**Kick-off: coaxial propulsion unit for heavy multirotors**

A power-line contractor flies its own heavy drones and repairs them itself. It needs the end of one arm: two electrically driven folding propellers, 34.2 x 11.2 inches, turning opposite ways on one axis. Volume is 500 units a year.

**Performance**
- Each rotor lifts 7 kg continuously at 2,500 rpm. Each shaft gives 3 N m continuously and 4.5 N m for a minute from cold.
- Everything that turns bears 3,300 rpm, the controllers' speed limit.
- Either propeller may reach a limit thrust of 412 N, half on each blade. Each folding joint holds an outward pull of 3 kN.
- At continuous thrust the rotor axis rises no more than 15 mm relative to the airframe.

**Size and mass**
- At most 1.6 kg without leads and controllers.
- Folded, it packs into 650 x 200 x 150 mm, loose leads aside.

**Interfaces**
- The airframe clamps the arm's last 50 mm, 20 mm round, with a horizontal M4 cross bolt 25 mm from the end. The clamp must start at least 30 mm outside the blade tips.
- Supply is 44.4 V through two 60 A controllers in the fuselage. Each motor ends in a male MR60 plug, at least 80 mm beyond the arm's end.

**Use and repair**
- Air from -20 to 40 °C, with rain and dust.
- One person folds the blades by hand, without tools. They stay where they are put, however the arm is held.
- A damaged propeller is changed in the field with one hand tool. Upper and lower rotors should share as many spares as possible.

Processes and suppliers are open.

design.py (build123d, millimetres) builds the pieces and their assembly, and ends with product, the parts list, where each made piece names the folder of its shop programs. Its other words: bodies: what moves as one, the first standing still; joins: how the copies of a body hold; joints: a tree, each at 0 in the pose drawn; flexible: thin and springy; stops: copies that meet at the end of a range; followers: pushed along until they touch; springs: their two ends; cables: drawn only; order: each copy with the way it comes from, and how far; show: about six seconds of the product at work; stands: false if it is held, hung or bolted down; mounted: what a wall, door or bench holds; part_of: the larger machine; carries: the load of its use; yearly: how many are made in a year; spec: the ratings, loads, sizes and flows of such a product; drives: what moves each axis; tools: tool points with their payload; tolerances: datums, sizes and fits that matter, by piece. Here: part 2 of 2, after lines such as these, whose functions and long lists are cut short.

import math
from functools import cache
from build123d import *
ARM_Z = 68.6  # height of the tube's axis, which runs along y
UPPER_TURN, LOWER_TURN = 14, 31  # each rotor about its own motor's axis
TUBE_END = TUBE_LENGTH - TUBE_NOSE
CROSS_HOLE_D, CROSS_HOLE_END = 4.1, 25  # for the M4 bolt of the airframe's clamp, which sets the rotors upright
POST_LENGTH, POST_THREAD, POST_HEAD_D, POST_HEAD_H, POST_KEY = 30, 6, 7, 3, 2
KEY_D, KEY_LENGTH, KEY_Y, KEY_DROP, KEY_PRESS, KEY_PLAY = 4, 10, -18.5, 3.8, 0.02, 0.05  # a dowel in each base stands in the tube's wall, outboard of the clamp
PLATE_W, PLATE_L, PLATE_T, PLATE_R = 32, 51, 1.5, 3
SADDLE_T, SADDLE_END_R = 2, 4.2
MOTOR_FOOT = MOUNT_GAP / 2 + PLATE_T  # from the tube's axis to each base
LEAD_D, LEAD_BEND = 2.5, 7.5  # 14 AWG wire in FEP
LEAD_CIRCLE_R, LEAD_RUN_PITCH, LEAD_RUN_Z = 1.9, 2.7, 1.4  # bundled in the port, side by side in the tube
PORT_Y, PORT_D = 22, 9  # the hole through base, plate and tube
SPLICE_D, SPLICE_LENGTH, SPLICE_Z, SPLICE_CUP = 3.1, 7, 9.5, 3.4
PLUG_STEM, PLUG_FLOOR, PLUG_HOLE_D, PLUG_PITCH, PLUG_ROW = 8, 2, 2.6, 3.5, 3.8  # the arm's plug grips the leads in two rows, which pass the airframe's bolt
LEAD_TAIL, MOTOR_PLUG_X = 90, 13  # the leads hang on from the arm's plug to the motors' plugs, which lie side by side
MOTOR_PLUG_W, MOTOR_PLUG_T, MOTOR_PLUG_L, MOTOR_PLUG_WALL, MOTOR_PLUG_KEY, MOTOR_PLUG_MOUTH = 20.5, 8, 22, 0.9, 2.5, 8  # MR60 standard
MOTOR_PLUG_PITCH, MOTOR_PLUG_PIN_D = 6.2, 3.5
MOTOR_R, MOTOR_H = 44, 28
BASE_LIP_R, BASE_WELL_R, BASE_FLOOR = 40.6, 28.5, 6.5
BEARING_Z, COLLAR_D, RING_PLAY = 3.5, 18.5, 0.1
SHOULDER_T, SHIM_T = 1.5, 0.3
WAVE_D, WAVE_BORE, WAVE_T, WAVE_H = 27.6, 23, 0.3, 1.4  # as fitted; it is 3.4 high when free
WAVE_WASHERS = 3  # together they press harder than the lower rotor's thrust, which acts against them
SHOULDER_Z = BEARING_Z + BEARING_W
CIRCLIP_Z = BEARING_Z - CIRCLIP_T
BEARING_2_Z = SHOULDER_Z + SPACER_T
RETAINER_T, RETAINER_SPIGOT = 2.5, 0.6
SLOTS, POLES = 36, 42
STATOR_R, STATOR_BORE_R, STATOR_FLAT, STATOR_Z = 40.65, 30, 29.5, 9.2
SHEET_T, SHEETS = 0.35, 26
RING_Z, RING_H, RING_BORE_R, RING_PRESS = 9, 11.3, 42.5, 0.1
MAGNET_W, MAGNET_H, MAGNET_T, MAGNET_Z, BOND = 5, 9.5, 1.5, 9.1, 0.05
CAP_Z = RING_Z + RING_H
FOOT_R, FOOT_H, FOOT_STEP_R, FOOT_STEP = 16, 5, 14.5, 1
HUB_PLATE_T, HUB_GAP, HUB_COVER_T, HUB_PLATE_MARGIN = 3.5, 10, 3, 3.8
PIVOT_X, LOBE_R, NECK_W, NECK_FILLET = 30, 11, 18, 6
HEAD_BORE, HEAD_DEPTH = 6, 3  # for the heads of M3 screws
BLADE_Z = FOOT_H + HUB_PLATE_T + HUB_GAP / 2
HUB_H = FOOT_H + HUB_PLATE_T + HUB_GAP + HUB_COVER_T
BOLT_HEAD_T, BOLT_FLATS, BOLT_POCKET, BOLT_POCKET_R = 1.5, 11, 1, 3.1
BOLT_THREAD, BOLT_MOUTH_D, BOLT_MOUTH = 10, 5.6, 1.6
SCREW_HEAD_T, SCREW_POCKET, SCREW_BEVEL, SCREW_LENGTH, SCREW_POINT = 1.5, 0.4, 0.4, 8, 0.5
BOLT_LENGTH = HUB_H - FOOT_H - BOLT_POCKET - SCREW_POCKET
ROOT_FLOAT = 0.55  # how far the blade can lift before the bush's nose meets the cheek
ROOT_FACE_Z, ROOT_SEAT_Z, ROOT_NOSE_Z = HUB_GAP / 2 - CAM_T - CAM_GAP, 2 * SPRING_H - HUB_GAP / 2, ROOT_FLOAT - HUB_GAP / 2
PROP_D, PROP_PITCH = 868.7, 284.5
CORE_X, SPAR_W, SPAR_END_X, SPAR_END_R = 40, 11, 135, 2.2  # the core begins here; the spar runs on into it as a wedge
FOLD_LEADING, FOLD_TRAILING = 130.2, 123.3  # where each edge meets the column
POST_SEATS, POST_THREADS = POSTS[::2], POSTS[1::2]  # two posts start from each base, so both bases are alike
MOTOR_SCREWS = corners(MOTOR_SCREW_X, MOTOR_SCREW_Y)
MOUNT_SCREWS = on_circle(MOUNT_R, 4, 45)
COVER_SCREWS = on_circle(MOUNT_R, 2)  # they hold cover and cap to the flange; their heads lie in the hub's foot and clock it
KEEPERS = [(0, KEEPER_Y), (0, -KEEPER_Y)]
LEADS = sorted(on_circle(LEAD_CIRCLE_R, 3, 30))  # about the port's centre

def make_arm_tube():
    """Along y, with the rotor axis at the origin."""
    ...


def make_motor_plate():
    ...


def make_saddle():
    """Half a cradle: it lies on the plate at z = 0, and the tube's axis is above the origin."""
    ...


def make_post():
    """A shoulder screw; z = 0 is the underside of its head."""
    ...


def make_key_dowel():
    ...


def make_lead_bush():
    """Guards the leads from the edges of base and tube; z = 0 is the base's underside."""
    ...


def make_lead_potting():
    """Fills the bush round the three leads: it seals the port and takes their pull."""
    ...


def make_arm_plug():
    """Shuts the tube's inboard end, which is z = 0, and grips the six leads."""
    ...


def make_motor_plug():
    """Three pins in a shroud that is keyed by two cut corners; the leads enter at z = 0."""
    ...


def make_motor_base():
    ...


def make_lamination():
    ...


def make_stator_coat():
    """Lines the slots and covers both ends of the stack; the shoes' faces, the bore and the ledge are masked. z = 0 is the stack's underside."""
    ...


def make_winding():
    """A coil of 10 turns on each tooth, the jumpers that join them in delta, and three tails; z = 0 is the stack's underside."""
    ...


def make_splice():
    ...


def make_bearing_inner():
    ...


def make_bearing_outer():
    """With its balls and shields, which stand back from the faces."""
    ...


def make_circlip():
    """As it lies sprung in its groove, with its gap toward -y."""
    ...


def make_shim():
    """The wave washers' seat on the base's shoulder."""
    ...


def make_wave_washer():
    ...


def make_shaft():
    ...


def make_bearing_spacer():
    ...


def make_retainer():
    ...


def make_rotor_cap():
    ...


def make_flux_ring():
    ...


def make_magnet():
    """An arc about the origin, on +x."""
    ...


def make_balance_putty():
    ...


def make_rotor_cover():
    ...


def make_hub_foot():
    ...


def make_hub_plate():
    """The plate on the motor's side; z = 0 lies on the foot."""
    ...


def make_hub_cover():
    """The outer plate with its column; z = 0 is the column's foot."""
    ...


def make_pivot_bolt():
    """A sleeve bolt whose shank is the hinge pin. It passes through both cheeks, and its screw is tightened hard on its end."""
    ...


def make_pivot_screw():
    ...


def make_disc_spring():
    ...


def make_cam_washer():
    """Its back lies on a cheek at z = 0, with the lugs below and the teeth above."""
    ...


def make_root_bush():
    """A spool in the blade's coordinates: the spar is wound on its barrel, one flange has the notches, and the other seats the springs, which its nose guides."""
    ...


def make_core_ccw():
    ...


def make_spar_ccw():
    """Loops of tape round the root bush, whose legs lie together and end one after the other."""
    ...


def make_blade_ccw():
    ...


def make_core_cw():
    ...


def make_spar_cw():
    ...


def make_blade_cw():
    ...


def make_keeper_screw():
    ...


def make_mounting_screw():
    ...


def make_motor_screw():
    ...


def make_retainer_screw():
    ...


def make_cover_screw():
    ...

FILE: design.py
# ---------------------------------------------------------------- where everything stands

FLIP = Rot(0, 180, 0)
ARM = Pos(0, 0, ARM_Z)
MOTORS = [ARM * Pos(0, 0, MOTOR_FOOT), ARM * FLIP * Pos(0, 0, MOTOR_FOOT)]
ROTORS = [MOTORS[0] * Rot(0, 0, UPPER_TURN), MOTORS[1] * Rot(0, 0, LOWER_TURN)]
HUBS = [rotor * Pos(0, 0, MOTOR_H) for rotor in ROTORS]
HINGES = [hub * Rot(0, 0, turn) * Pos(PIVOT_X, 0, 0) for hub in HUBS for turn in (0, 180)]
BLADES = [hinge * Pos(0, 0, BLADE_Z) * Rot(0 if k < 2 else 180, 0, 0) for k, hinge in enumerate(HINGES)]  # all four lie back upward
PLUG = ARM * Pos(0, TUBE_END, 0) * Rot(-90, 0, 0)
MOTOR_PLUGS = [Pos(side * MOTOR_PLUG_X, TUBE_END + LEAD_TAIL, MOTOR_PLUG_T / 2) * Rot(-90, 0, 0) * Rot(0, 0, turn) for side, turn in ((1, 0), (-1, 180))]

if __name__ == "__main__":
    plate, saddle, post, dowel, lead_bush = make_motor_plate(), make_saddle(), make_post(), make_key_dowel(), make_lead_bush()
    potting, motor_plug = make_lead_potting(), make_motor_plug()
    base, lamination, coat, winding, splice = make_motor_base(), make_lamination(), make_stator_coat(), make_winding(), make_splice()
    outer, inner, spacer, retainer = make_bearing_outer(), make_bearing_inner(), make_bearing_spacer(), make_retainer()
    circlip, shim, wave_washer = make_circlip(), make_shim(), make_wave_washer()
    shaft, cap, ring, magnet, putty, cover = make_shaft(), make_rotor_cap(), make_flux_ring(), make_magnet(), make_balance_putty(), make_rotor_cover()
    foot, hub_plate, hub_cover = make_hub_foot(), make_hub_plate(), make_hub_cover()
    bolt, pivot_screw, cam_washer, disc, root_bush = make_pivot_bolt(), make_pivot_screw(), make_cam_washer(), make_disc_spring(), make_root_bush()
    blade_cw, spar_cw, core_cw = make_blade_cw(), make_spar_cw(), make_core_cw()
    motor_screw, retainer_screw = make_motor_screw(), make_retainer_screw()
    cover_screw, keeper_screw, mounting_screw = make_cover_screw(), make_keeper_screw(), make_mounting_screw()
    assembly = Compound(children=[
        ARM * make_arm_tube(),  # Arm tube-1
        PLUG * make_arm_plug(),  # Arm plug-1
        *[place * motor_plug for place in MOTOR_PLUGS],  # Motor plug
        *[m * Pos(x, y, BASE_FLOOR) * post for m in MOTORS for x, y in POST_SEATS],  # Post
        *[m * Pos(0, KEY_Y, -KEY_DROP) * dowel for m in MOTORS],  # Key dowel
        *[m * Pos(0, 0, -PLATE_T) * plate for m in MOTORS],  # Motor plate
        *[m * Pos(0, 0, -PLATE_T) * FLIP * Rot(0, 0, turn) * saddle for m in MOTORS for turn in (0, 180)],  # Saddle
        *[m * Pos(x, y, -PLATE_T - SADDLE_T) * FLIP * motor_screw for m in MOTORS for x, y in MOTOR_SCREWS],  # Motor screw
        *[m * Pos(0, PORT_Y, 0) * lead_bush for m in MOTORS],  # Lead bush
        *[m * Pos(0, PORT_Y, 0) * potting for m in MOTORS],  # Lead potting
        *[m * base for m in MOTORS],  # Motor base
        *[m * Pos(0, 0, STATOR_Z + k * SHEET_T) * lamination for m in MOTORS for k in range(SHEETS)],  # Lamination
        *[m * Pos(0, 0, STATOR_Z) * coat for m in MOTORS],  # Stator coat
        *[m * Pos(0, 0, STATOR_Z) * winding for m in MOTORS],  # Winding
        *[m * Pos(x, PORT_Y + y, SPLICE_Z) * splice for m in MOTORS for x, y in LEADS],  # Splice
        *[m * Pos(0, 0, z) * outer for m in MOTORS for z in (BEARING_Z, BEARING_2_Z)],  # Bearing outer ring
        *[r * Pos(0, 0, z) * inner for r in ROTORS for z in (BEARING_Z, BEARING_2_Z)],  # Bearing inner ring
        *[m * Pos(0, 0, CIRCLIP_Z) * circlip for m in MOTORS],  # Circlip
        *[r * Pos(0, 0, SHOULDER_Z) * spacer for r in ROTORS],  # Bearing spacer
        *[m * Pos(0, 0, SHOULDER_Z + SHOULDER_T) * shim for m in MOTORS],  # Shim
        *[m * Pos(0, 0, SHOULDER_Z + SHOULDER_T + SHIM_T + k * WAVE_T) * wave_washer for m in MOTORS for k in range(WAVE_WASHERS)],  # Wave washer
        *[r * Pos(0, 0, BEARING_Z - RETAINER_T) * retainer for r in ROTORS],  # Retainer
        *[r * Pos(0, 0, BEARING_Z - RETAINER_T) * FLIP * retainer_screw for r in ROTORS],  # Retainer screw
        *[r * shaft for r in ROTORS],  # Shaft
        *[r * cap for r in ROTORS],  # Rotor cap
        *[r * Pos(0, 0, RING_Z) * ring for r in ROTORS],  # Flux ring
        *[r * Rot(0, 0, 360 * k / POLES) * Pos(0, 0, MAGNET_Z) * magnet for r in ROTORS for k in range(POLES)],  # Magnet
        *[r * putty for r in ROTORS],  # Balance putty
        *[r * cover for r in ROTORS],  # Rotor cover
        *[h * Pos(x, y, 0) * cover_screw for h in HUBS for x, y in COVER_SCREWS],  # Cover screw
        *[h * foot for h in HUBS],  # Hub foot
        *[h * Pos(0, 0, FOOT_H) * hub_plate for h in HUBS],  # Hub plate
        *[h * Pos(0, 0, FOOT_H + HUB_PLATE_T) * hub_cover for h in HUBS],  # Hub cover
        *[h * Pos(x, y, HUB_H - HEAD_DEPTH) * keeper_screw for h in HUBS for x, y in KEEPERS],  # Keeper screw
        *[h * Pos(x, y, FOOT_H + HUB_PLATE_T) * mounting_screw for h in HUBS for x, y in MOUNT_SCREWS],  # Mounting screw
        *[h * Pos(0, 0, FOOT_H + BOLT_POCKET) * bolt for h in HINGES],  # Pivot bolt
        *[h * Pos(0, 0, HUB_H - SCREW_POCKET) * pivot_screw for h in HINGES],  # Pivot screw
        *[b * Pos(0, 0, HUB_GAP / 2) * FLIP * cam_washer for b in BLADES],  # Cam washer
        *[b * place * disc for b in BLADES for place in (Pos(0, 0, ROOT_SEAT_Z) * FLIP, Pos(0, 0, -HUB_GAP / 2))],  # Disc spring
        *[b * root_bush for b in BLADES],  # Root bush
        *[b * make_blade_ccw() for b in BLADES[:2]],  # Upper blade
        *[b * make_spar_ccw() for b in BLADES[:2]],  # Upper blade spar
        *[b * make_core_ccw() for b in BLADES[:2]],  # Upper blade core
        *[b * blade_cw for b in BLADES[2:]],  # Lower blade
        *[b * spar_cw for b in BLADES[2:]],  # Lower blade spar
        *[b * core_cw for b in BLADES[2:]],  # Lower blade core
    ])


# ---------------------------------------------------------------- product


def each(name, motor, count=1):
    """The copies of a piece that belong to the upper (0) or the lower (1) motor."""
    return [f"{name}-{motor * count + k + 1}" for k in range(count)]


def at(place, x=0, y=0, z=0):
    return [round(v, 3) for v in (place * Pos(x, y, z)).position]


SIDES = ("upper", "lower")
TURNING = {"Shaft": 1, "Bearing inner ring": 2, "Bearing spacer": 1, "Retainer": 1, "Retainer screw": 1, "Rotor cap": 1, "Flux ring": 1, "Magnet": POLES,
           "Balance putty": 1, "Rotor cover": 1, "Cover screw": 2, "Hub foot": 1, "Hub plate": 1, "Hub cover": 1, "Keeper screw": 2, "Mounting screw": 4,
           "Pivot bolt": 2, "Pivot screw": 2, "Cam washer": 2, "Disc spring": 4}
bodies, joins, joints, stops, followers, springs, drives, cables, groups = {"arm": ["Arm tube-1"]}, [], [], [], [], [], [], [], []
ABOVE, BELOW = [0, 0, 1], [0, 0, -1]

for m, side in enumerate(SIDES):
    n, blade = m + 1, f"{side.title()} blade"
    out, back = (BELOW, ABOVE) if m else (ABOVE, BELOW)
    sheets, magnets = each("Lamination", m, SHEETS), each("Magnet", m, POLES)
    bearings = list(zip(each("Bearing outer ring", m, 2), each("Bearing inner ring", m, 2)))

    bodies[f"{side} rotor"] = [copy for name, count in TURNING.items() for copy in each(name, m, count)]
    joints.append({"name": f"{side} rotor", "type": "hinge", "on": "arm", "moves": f"{side} rotor", "at": at(MOTORS[m], z=BEARING_2_Z), "axis": out})
    # 100 rpm a volt; warm, it gives 0.1 N m an ampere rms, within 31 A rated and 47 A for a minute from cold. The controller's limit is 3,300 rpm;
    # the propeller takes the rated torque at 2,550 rpm and 7 kgf, and the peak at 3,150 rpm and 11 kgf.
    # The winding has 0.07 ohm cold. At the rated torque it settles near 130 C in air of 25 C.
    drives.append({"joint": f"{side} rotor", "by": [f"Winding-{n}", f"Flux ring-{n}"], "rated": 3, "peak": 4.5, "speed": 3300 * 6, "brake": False})

    # the sheets carry a bonding varnish, and are baked into one stack on a mandrel; it is coated, wound, and dipped in varnish
    # while its bond to the base cures, a collet that is piloted in the bearings holds the stack by its shoes, concentric within 0.02
    joins += [[below, above, "glue"] for below, above in zip(sheets, sheets[1:])] + [[f"Motor base-{n}", sheet, "glue"] for sheet in sheets]
    joins += [[f"Stator coat-{n}", sheets[-1], "glue"], [f"Winding-{n}", f"Stator coat-{n}", "glue"]]
    joins += [[copy, f"Winding-{n}", "solder"] for copy in each("Splice", m, 3)]
    # two guide pins in the cover screws' threads lead the cap onto the shaft's flange; the bell with its magnets is balanced in two planes to G2.5
    joins += [[f"Rotor cap-{n}", f"Shaft-{n}", "press"], [f"Flux ring-{n}", f"Rotor cap-{n}", "press"], [f"Balance putty-{n}", f"Rotor cap-{n}", "glue"]]
    joins += [[copy, f"{seat}-{n}", "glue"] for copy in magnets for seat in ("Flux ring", "Rotor cap")]
    # the inner rings slip on the shaft, and the retainer's screw clamps them and the spacer against its collar
    joins += [[bearings[0][0], f"Motor base-{n}", "press"], [f"Circlip-{n}", f"Motor base-{n}", "snap"], [f"Key dowel-{n}", f"Motor base-{n}", "press"]]

    for k in (1, 2):
        hinge, name, body = 2 * m + k, f"{side} fold {k}", f"{side} blade {k}"
        skin, spar, core, bush, cam = f"{blade}-{k}", f"{blade} spar-{k}", f"{blade} core-{k}", f"Root bush-{hinge}", f"Cam washer-{hinge}"
        discs = each("Disc spring", hinge - 1, 2)
        bodies[body] = [skin, spar, core, bush]
        joins += [[skin, spar, "overmould"], [skin, core, "overmould"], [bush, spar, "glue"]]  # all four are cured together, with the bush on the mould's pin
        # the springs press with 160 N in a notch and 240 N between two: the blade leaves its notch at 1.7 to 2.5 N m, and then has 0.35 N m of friction,
        # over twice the moment of its weight. Thrust presses it on the cam washer, away from the springs
        joints.append({"name": name, "type": "turn-slide", "on": f"{side} rotor", "moves": body, "at": at(BLADES[hinge - 1]), "axis": out,
                       "range": {"turn": [-FOLD_TRAILING, FOLD_LEADING], "slide": sorted([0, ROOT_FLOAT * back[2]])}, "holds_by": [cam, bush]})
        stops += [{"joint": f"{name}.turn", "at": end, "between": [skin, f"Hub cover-{n}"]} for end in (-FOLD_TRAILING, FOLD_LEADING)]
        followers.append({"joint": f"{name}.slide", "between": [bush, cam], "toward": out[2]})
        springs += [{"copy": disc, "from": [f"{side} rotor", at(BLADES[hinge - 1], z=-HUB_GAP / 2)], "to": [body, at(BLADES[hinge - 1], z=ROOT_SEAT_Z)]} for disc in discs]
        groups.append({"group": body, "steps": [
            {"put": [bush]}, {"put": [spar], "in_place": "wound"}, {"put": [core], "from": ABOVE, "travel": 20},
            {"put": [skin], "from": out, "travel": 30},  # the skins are laid round spar and core and pressed, not slid on
            *[{"put": [disc], "from": BELOW, "travel": 5} for disc in discs]]})  # grease holds them on the bush's nose

    cams, blades = {"put": each("Cam washer", m, 2), "from": out, "travel": 20}, [{"put": [f"@{side} blade {k}"], "from": out, "travel": 30} for k in (1, 2)]
    groups += [
        {"group": f"{side} stator", "steps": [
            {"put": sheets[:1]}, *[{"put": [sheet], "from": out, "travel": 5} for sheet in sheets[1:]],
            {"put": [f"Stator coat-{n}"], "in_place": "poured"}, {"put": [f"Winding-{n}"], "in_place": "wound"},
            *[{"put": [copy], "from": back, "travel": 12} for copy in each("Splice", m, 3)]]},
        {"group": f"{side} bell", "steps": [
            {"put": [f"Rotor cap-{n}"]}, {"put": [f"Shaft-{n}"], "from": back, "travel": 20}, {"put": [f"Flux ring-{n}"], "from": back, "travel": 20},
            {"put": magnets, "from": back, "travel": 20}, {"put": [f"Balance putty-{n}"], "in_place": "poured"}]},
        {"group": f"{side} motor", "steps": [
            {"put": [f"Motor base-{n}"]}, {"put": [f"Key dowel-{n}"], "from": back, "travel": 10},
            {"put": list(bearings[0]), "from": back, "travel": 15}, {"put": [f"Circlip-{n}"], "from": back, "travel": 10},
            *[{"put": [f"{piece}-{n}"], "from": out, "travel": 15} for piece in ("Bearing spacer", "Shim")],
            *[{"put": [copy], "from": out, "travel": 15} for copy in each("Wave washer", m, WAVE_WASHERS)],
            {"put": list(bearings[1]), "from": out, "travel": 12}, {"put": [f"Lead bush-{n}"], "from": back, "travel": 10},
            {"put": [f"@{side} stator"], "from": out, "travel": 20}, {"put": [f"Lead potting-{n}"], "in_place": "poured"},
            {"put": [f"@{side} bell"], "from": out, "travel": 25}, {"put": [f"Retainer-{n}"], "from": back, "travel": 10},
            {"put": [f"Retainer screw-{n}"], "from": back, "travel": 20},
            {"put": [f"Motor plate-{n}"], "from": back, "travel": 10}, {"put": each("Saddle", m, 2), "from": back, "travel": 10},
            {"put": each("Motor screw", m, 4), "from": back, "travel": 15}]},
        # blades are paired by their moment about the rotor's axis; the finished propeller is balanced to G6.3, 4 g mm, with clear coat on the light blade
        {"group": f"{side} propeller", "steps": [
            {"put": [f"Hub plate-{n}"]}, {"put": each("Pivot bolt", m, 2), "from": back, "travel": 20}, {"put": [f"Hub foot-{n}"], "from": back, "travel": 10},
            *([cams, *blades] if m else [*blades, cams]), {"put": [f"Hub cover-{n}"], "from": out, "travel": 20},
            {"put": each("Keeper screw", m, 2), "from": out, "travel": 25}, {"put": each("Pivot screw", m, 2), "from": out, "travel": 12}]},
    ]

joins += [["Arm plug-1", "Arm tube-1", "glue"]]
# The tube needs no join: the posts, tightened crosswise to 0.4 N m, squeeze it between the saddles with 2.4 kN, which holds 13 N m of roll, and the dowels key it.

# Every screw goes in with medium-strength threadlocker; the pivot screws are tightened to 2.5 N m.
# With propellers and rotor covers off, the posts are reached through the caps' windows.
order = groups + [
    {"put": ["@lower motor"]},
    # a draw wire takes each motor's leads through its port and down the tube; the plugs are soldered on outside its end
    {"put": ["Arm tube-1"], "from": ABOVE, "travel": 30},
    {"put": ["@upper motor"], "from": ABOVE, "travel": 20},
    {"put": each("Post", 0, 2), "from": ABOVE, "travel": 60},
    {"put": each("Post", 1, 2), "from": BELOW, "travel": 60},
    {"put": ["Arm plug-1"], "from": [0, 1, 0], "travel": 15},
    {"put": each("Motor plug", 0, 2), "from": [0, 1, 0], "travel": 15},
]
for m, (side, out) in enumerate(zip(SIDES, (ABOVE, BELOW))):
    order += [{"put": each("Rotor cover", m), "from": out, "travel": 12}, {"put": each("Cover screw", m, 2), "from": out, "travel": 10},
              {"put": [f"@{side} propeller"], "from": out, "travel": 25}, {"put": each("Mounting screw", m, 4), "from": out, "travel": 30}]

# Supply: one rail, a 12-cell lithium battery of 44.4 V, 62 A rated and 94 A peak. It, its cell protection and fuse,
# and the two 60 A speed controllers, which limit the current, are in the fuselage.
# Upper motor: controller 1, through the upper keyed plug and three unbroken phase leads U, V, W (14 AWG, 200 C) to its splices.
# Lower motor: controller 2, through the lower plug and its own three leads. Each carries 31 A rated and 47 A peak.
# Start: each controller gives 0.8 N m at most, to drive or to brake, below 1,000 rpm, so that the blades stay in their notches.
# The motors have no brake, encoder or sensor: each controller reads and brakes its rotor through these leads.
# Stop: disarming or loss of signal shuts both controllers off, and the battery's anti-spark plug cuts the rail.
for m, motor in enumerate(MOTORS):
    run_z, row_z, down, along = LEAD_RUN_Z - MOTOR_FOOT, PLUG_ROW - MOTOR_FOOT, (BELOW, ABOVE)[m], [0, 1, 0]
    for k, (x, y) in enumerate(LEADS, -1):
        cables.append({"d": LEAD_D, "finish": "black plastic", "through": [
            ["arm", at(motor, x, PORT_Y + y, SPLICE_Z), down], ["arm", at(motor, x, PORT_Y + y, run_z + LEAD_BEND), down],
            ["arm", at(motor, k * LEAD_RUN_PITCH, PORT_Y + y + LEAD_BEND, run_z), along],
            ["arm", at(motor, k * PLUG_PITCH, TUBE_END - 2 * CROSS_HOLE_END, row_z), along], ["arm", at(motor, k * PLUG_PITCH, TUBE_END + PLUG_FLOOR, row_z), along],
            ["arm", at(MOTOR_PLUGS[m], k * MOTOR_PLUG_PITCH), along]]})

DARK, BLACK, CARBON = "#2e2e30 anodised aluminium", "#1e1e20 anodised aluminium", "#1c1d1f plastic"
BOLT_M5 = {"male": False, "d": 5, "pitch": 0.8, "from": [0, 0, BOLT_LENGTH - BOLT_MOUTH], "to": [0, 0, BOLT_LENGTH - BOLT_THREAD]}
SCREW_M5 = {"male": True, "d": 5, "pitch": 0.8, "from": [0, 0, -BOLT_MOUTH], "to": [0, 0, -SCREW_LENGTH]}
POST_M3 = {"male": True, "d": 3, "pitch": 0.5, "from": [0, 0, -POST_LENGTH], "to": [0, 0, -POST_LENGTH - POST_THREAD]}
SPAR = {"bought": "unidirectional carbon fibre and epoxy prepreg tape, T700, 6 x 0.15", "material": "carbon fibre", "finish": CARBON, "grams": 9.8}
THRUST_X = 0.7 * PROP_D / 2 - PIVOT_X  # where a blade's thrust acts

product = {
    "name": "Coaxial drone propulsion unit with folding 34.2 x 11.2 propellers",
    "yearly": 500,
    "part_of": "multirotor drone",
    "stands": False,
    "mounted": ["Arm tube-1"],  # the airframe clamps only its last 50
    "pieces": {
        # a stock tube, which its supplier cuts and drills. At the airframe's clamp it bears 122 MPa at the rated thrust, 190 at the peak and 425 with one propeller at 412 N,
        # and at the ports 56 with the rotors' gyroscopic moments; it bends 9 mm at the rated thrust. Its hoop plies bear the saddles' squeeze
        "Arm tube": {"bought": "roll-wrapped carbon fibre tube 20 x 15 x 550, 0.45 of hoop plies inside, 1.85 of lengthwise plies, 0.2 of 3K twill outside, 100 GPa, 700 MPa", "material": "carbon fibre", "finish": CARBON, "grams": 117},
        "Motor plate": {"folder": "motor_plate", "material": "phenolic laminate", "finish": CARBON},
        "Saddle": {"folder": "saddle", "material": "aluminium 6061-T6", "finish": BLACK},
        "Lead bush": {"folder": "lead_bush", "material": "PA6", "finish": "black plastic"},
        "Arm plug": {"folder": "arm_plug", "material": "PA6", "finish": "black plastic"},
        "Motor base": {"folder": "motor_base", "material": "aluminium 6061-T6", "finish": DARK},
        "Lamination": {"folder": "lamination", "material": "electrical steel M270-35A", "finish": "steel"},
        "Shaft": {"folder": "shaft", "material": "stainless steel 420", "finish": "stainless steel"},
        "Bearing spacer": {"folder": "bearing_spacer", "material": "stainless steel 303", "finish": "stainless steel"},
        "Shim": {"folder": "shim", "material": "brass C260", "finish": "brass"},
        "Retainer": {"folder": "retainer", "material": "stainless steel 303", "finish": "stainless steel"},
        "Rotor cap": {"folder": "rotor_cap", "material": "aluminium 6061-T6", "finish": DARK},
        "Flux ring": {"folder": "flux_ring", "material": "mild steel S235", "finish": "#2e2e30 paint"},
        "Rotor cover": {"folder": "rotor_cover", "material": "aluminium 5052-H32", "finish": "#c4c5c7 anodised aluminium"},
        "Hub foot": {"folder": "hub_foot", "material": "aluminium 7075-T6", "finish": BLACK},
        "Hub plate": {"folder": "hub_plate", "material": "aluminium 7075-T6", "finish": BLACK},
        "Hub cover": {"folder": "hub_cover", "material": "aluminium 7075-T6", "finish": BLACK},
        "Pivot bolt": {"folder": "pivot_bolt", "material": "alloy steel 42CrMo4", "finish": "blackened steel", "threads": [BOLT_M5]},
        "Pivot screw": {"folder": "pivot_screw", "material": "alloy steel 42CrMo4", "finish": "blackened steel", "threads": [SCREW_M5]},
        "Cam washer": {"folder": "cam_washer", "material": "stainless steel 420", "finish": "blackened steel"},
        "Root bush": {"folder": "root_bush", "material": "stainless steel 420", "finish": "blackened steel"},
        # the blades' skins are seven plies of woven carbon and epoxy prepreg, 0.2 each
        "Upper blade": {"folder": "upper_blade", "material": "carbon fibre", "finish": CARBON},
        "Lower blade": {"folder": "lower_blade", "material": "carbon fibre", "finish": CARBON},
        "Upper blade core": {"folder": "upper_blade_core", "material": "foam", "finish": "white foam"},
        "Lower blade core": {"folder": "lower_blade_core", "material": "foam", "finish": "white foam"},
        "Upper blade spar": SPAR,
        "Lower blade spar": SPAR,
        "Winding": {"bought": "enamelled copper winding wire 0.45 mm, class H, four in hand, 4 m a strand and phase", "material": "copper", "finish": "copper", "grams": 68},
        "Stator coat": {"bought": "insulating epoxy resin for fluid-bed coating, class H", "material": "epoxy", "finish": "#3f8f4f plastic", "grams": 2.2},
        "Magnet": {"bought": "neodymium arc magnet N45SH 9.5 x 5 x 1.5, nickel plated", "material": "neodymium", "finish": "nickel", "grams": 0.53},
        "Balance putty": {"bought": "two-part epoxy balancing putty", "material": "epoxy", "finish": "#3a5fa8 plastic", "grams": 0.04},
        "Splice": {"bought": "insulated solder splice for 14 AWG, 55 A", "material": "copper", "finish": "black plastic", "grams": 0.3},
        "Lead potting": {"bought": "neutral-cure RTV silicone", "material": "silicone", "finish": "black rubber", "grams": 0.15},
        "Motor plug": {"bought": "keyed three-pole cable plug MR60, male, 3.5 mm contacts, 60 A, 500 V", "material": "PA6", "finish": "black plastic", "grams": 5},
        "Bearing outer ring": {"bought": "BEARING 6902"},
        "Bearing inner ring": {"bought": "BEARING 6902"},
        "Circlip": {"bought": "bore circlip DIN 472 28 x 1.2, groove 29.4 x 1.3", "material": "spring steel", "finish": "blackened spring steel", "grams": 1.777},
        "Wave washer": {"bought": "wave spring washer for bearing 6001, 27.6 x 23 x 0.3, 40 N", "material": "spring steel", "finish": "bright steel", "grams": 0.431, "flexible": True},
        "Disc spring": {"bought": "disc spring DIN 2093 C, 20 x 10.2 x 0.5, 254 N", "material": "spring steel 51CrV4", "finish": "phosphated, dark grey", "grams": 0.91, "flexible": True},
        "Post": {"bought": "shoulder screw 4 x 30, M3, stainless A2", "material": "stainless steel 304", "finish": "stainless steel", "grams": 4.1, "threads": [POST_M3]},
        "Key dowel": {"bought": "ISO2338 4x10"},
        "Motor screw": {"bought": "ISO10642 M3x10", "finish": "blackened steel"},
        "Retainer screw": {"bought": "ISO10642 M5x12", "finish": "blackened steel"},
        "Cover screw": {"bought": "ISO7380 M3x6", "finish": "blackened steel"},
        "Keeper screw": {"bought": "ISO4762 M3x18", "finish": "blackened steel"},
        "Mounting screw": {"bought": "ISO7380 M3x14", "finish": "blackened steel"},
    },
    # the steel ring stays tight on the aluminium cap down to -40 C
    "tolerances": {"Rotor cap": {"features": [{"at": [RING_BORE_R + RING_PRESS / 2, 0, CAP_Z - 1], "size": "js7"}]},
                   "Flux ring": {"features": [{"at": [RING_BORE_R, 0, RING_H / 2], "size": "JS7"}]}},
    "bodies": bodies,
    "joins": joins,
    "joints": joints,
    "stops": stops,
    "followers": followers,
    "springs": springs,
    "drives": drives,
    "tools": [{"on": f"Hub cover-{m + 1}", "at": at(hub, z=HUB_H), "payload_kg": 7} for m, hub in enumerate(HUBS)],  # each rotor's thrust at 2,500 rpm; it acts upward
    "cables": cables,
    "order": order,
    "show": [
        {"move": {"upper fold 1.turn": 80, "upper fold 2.turn": -80, "lower fold 1.turn": 80, "lower fold 2.turn": -80}, "seconds": 1.2},
        {"move": {f"{side} fold {k}.turn": 0 for side in SIDES for k in (1, 2)}, "seconds": 1.2},
        {"move": {"upper rotor": 1440, "lower rotor": 1440}, "seconds": 4, "steady": True},
    ],
    "carries": [{"on": each(f"{side.title()} blade", 0, 2), "newtons": 69, "way": ABOVE} for side in SIDES],  # both rotors lift
    "spec": {"grams": 1280, "volts": 44.4, "loads": [
        # a propeller's thrust limit, 42 kgf, on its hub, and the half of it that one blade brings
        {"on": "Hub cover-1", "newtons": 412, "way": ABOVE, "at": at(HUBS[0], z=BLADE_Z)},
        {"on": "Upper blade-1", "newtons": 206, "way": ABOVE, "at": at(BLADES[0], x=THRUST_X)},
        # each hinge's rating, against 1.95 kN of pull at 3,300 rpm; both blades pull at once and cancel in the hub, but are listed singly
        {"on": "Upper blade spar-1", "newtons": 3000, "way": at(Rot(0, 0, UPPER_TURN), x=1), "at": at(BLADES[0], x=CORE_X)},
        {"on": "Upper blade spar-2", "newtons": 3000, "way": at(Rot(0, 0, UPPER_TURN), x=-1), "at": at(BLADES[1], x=CORE_X)},
        *[{"joint": f"{side} rotor", "newton_metres": 4.5} for side in SIDES]]},
}
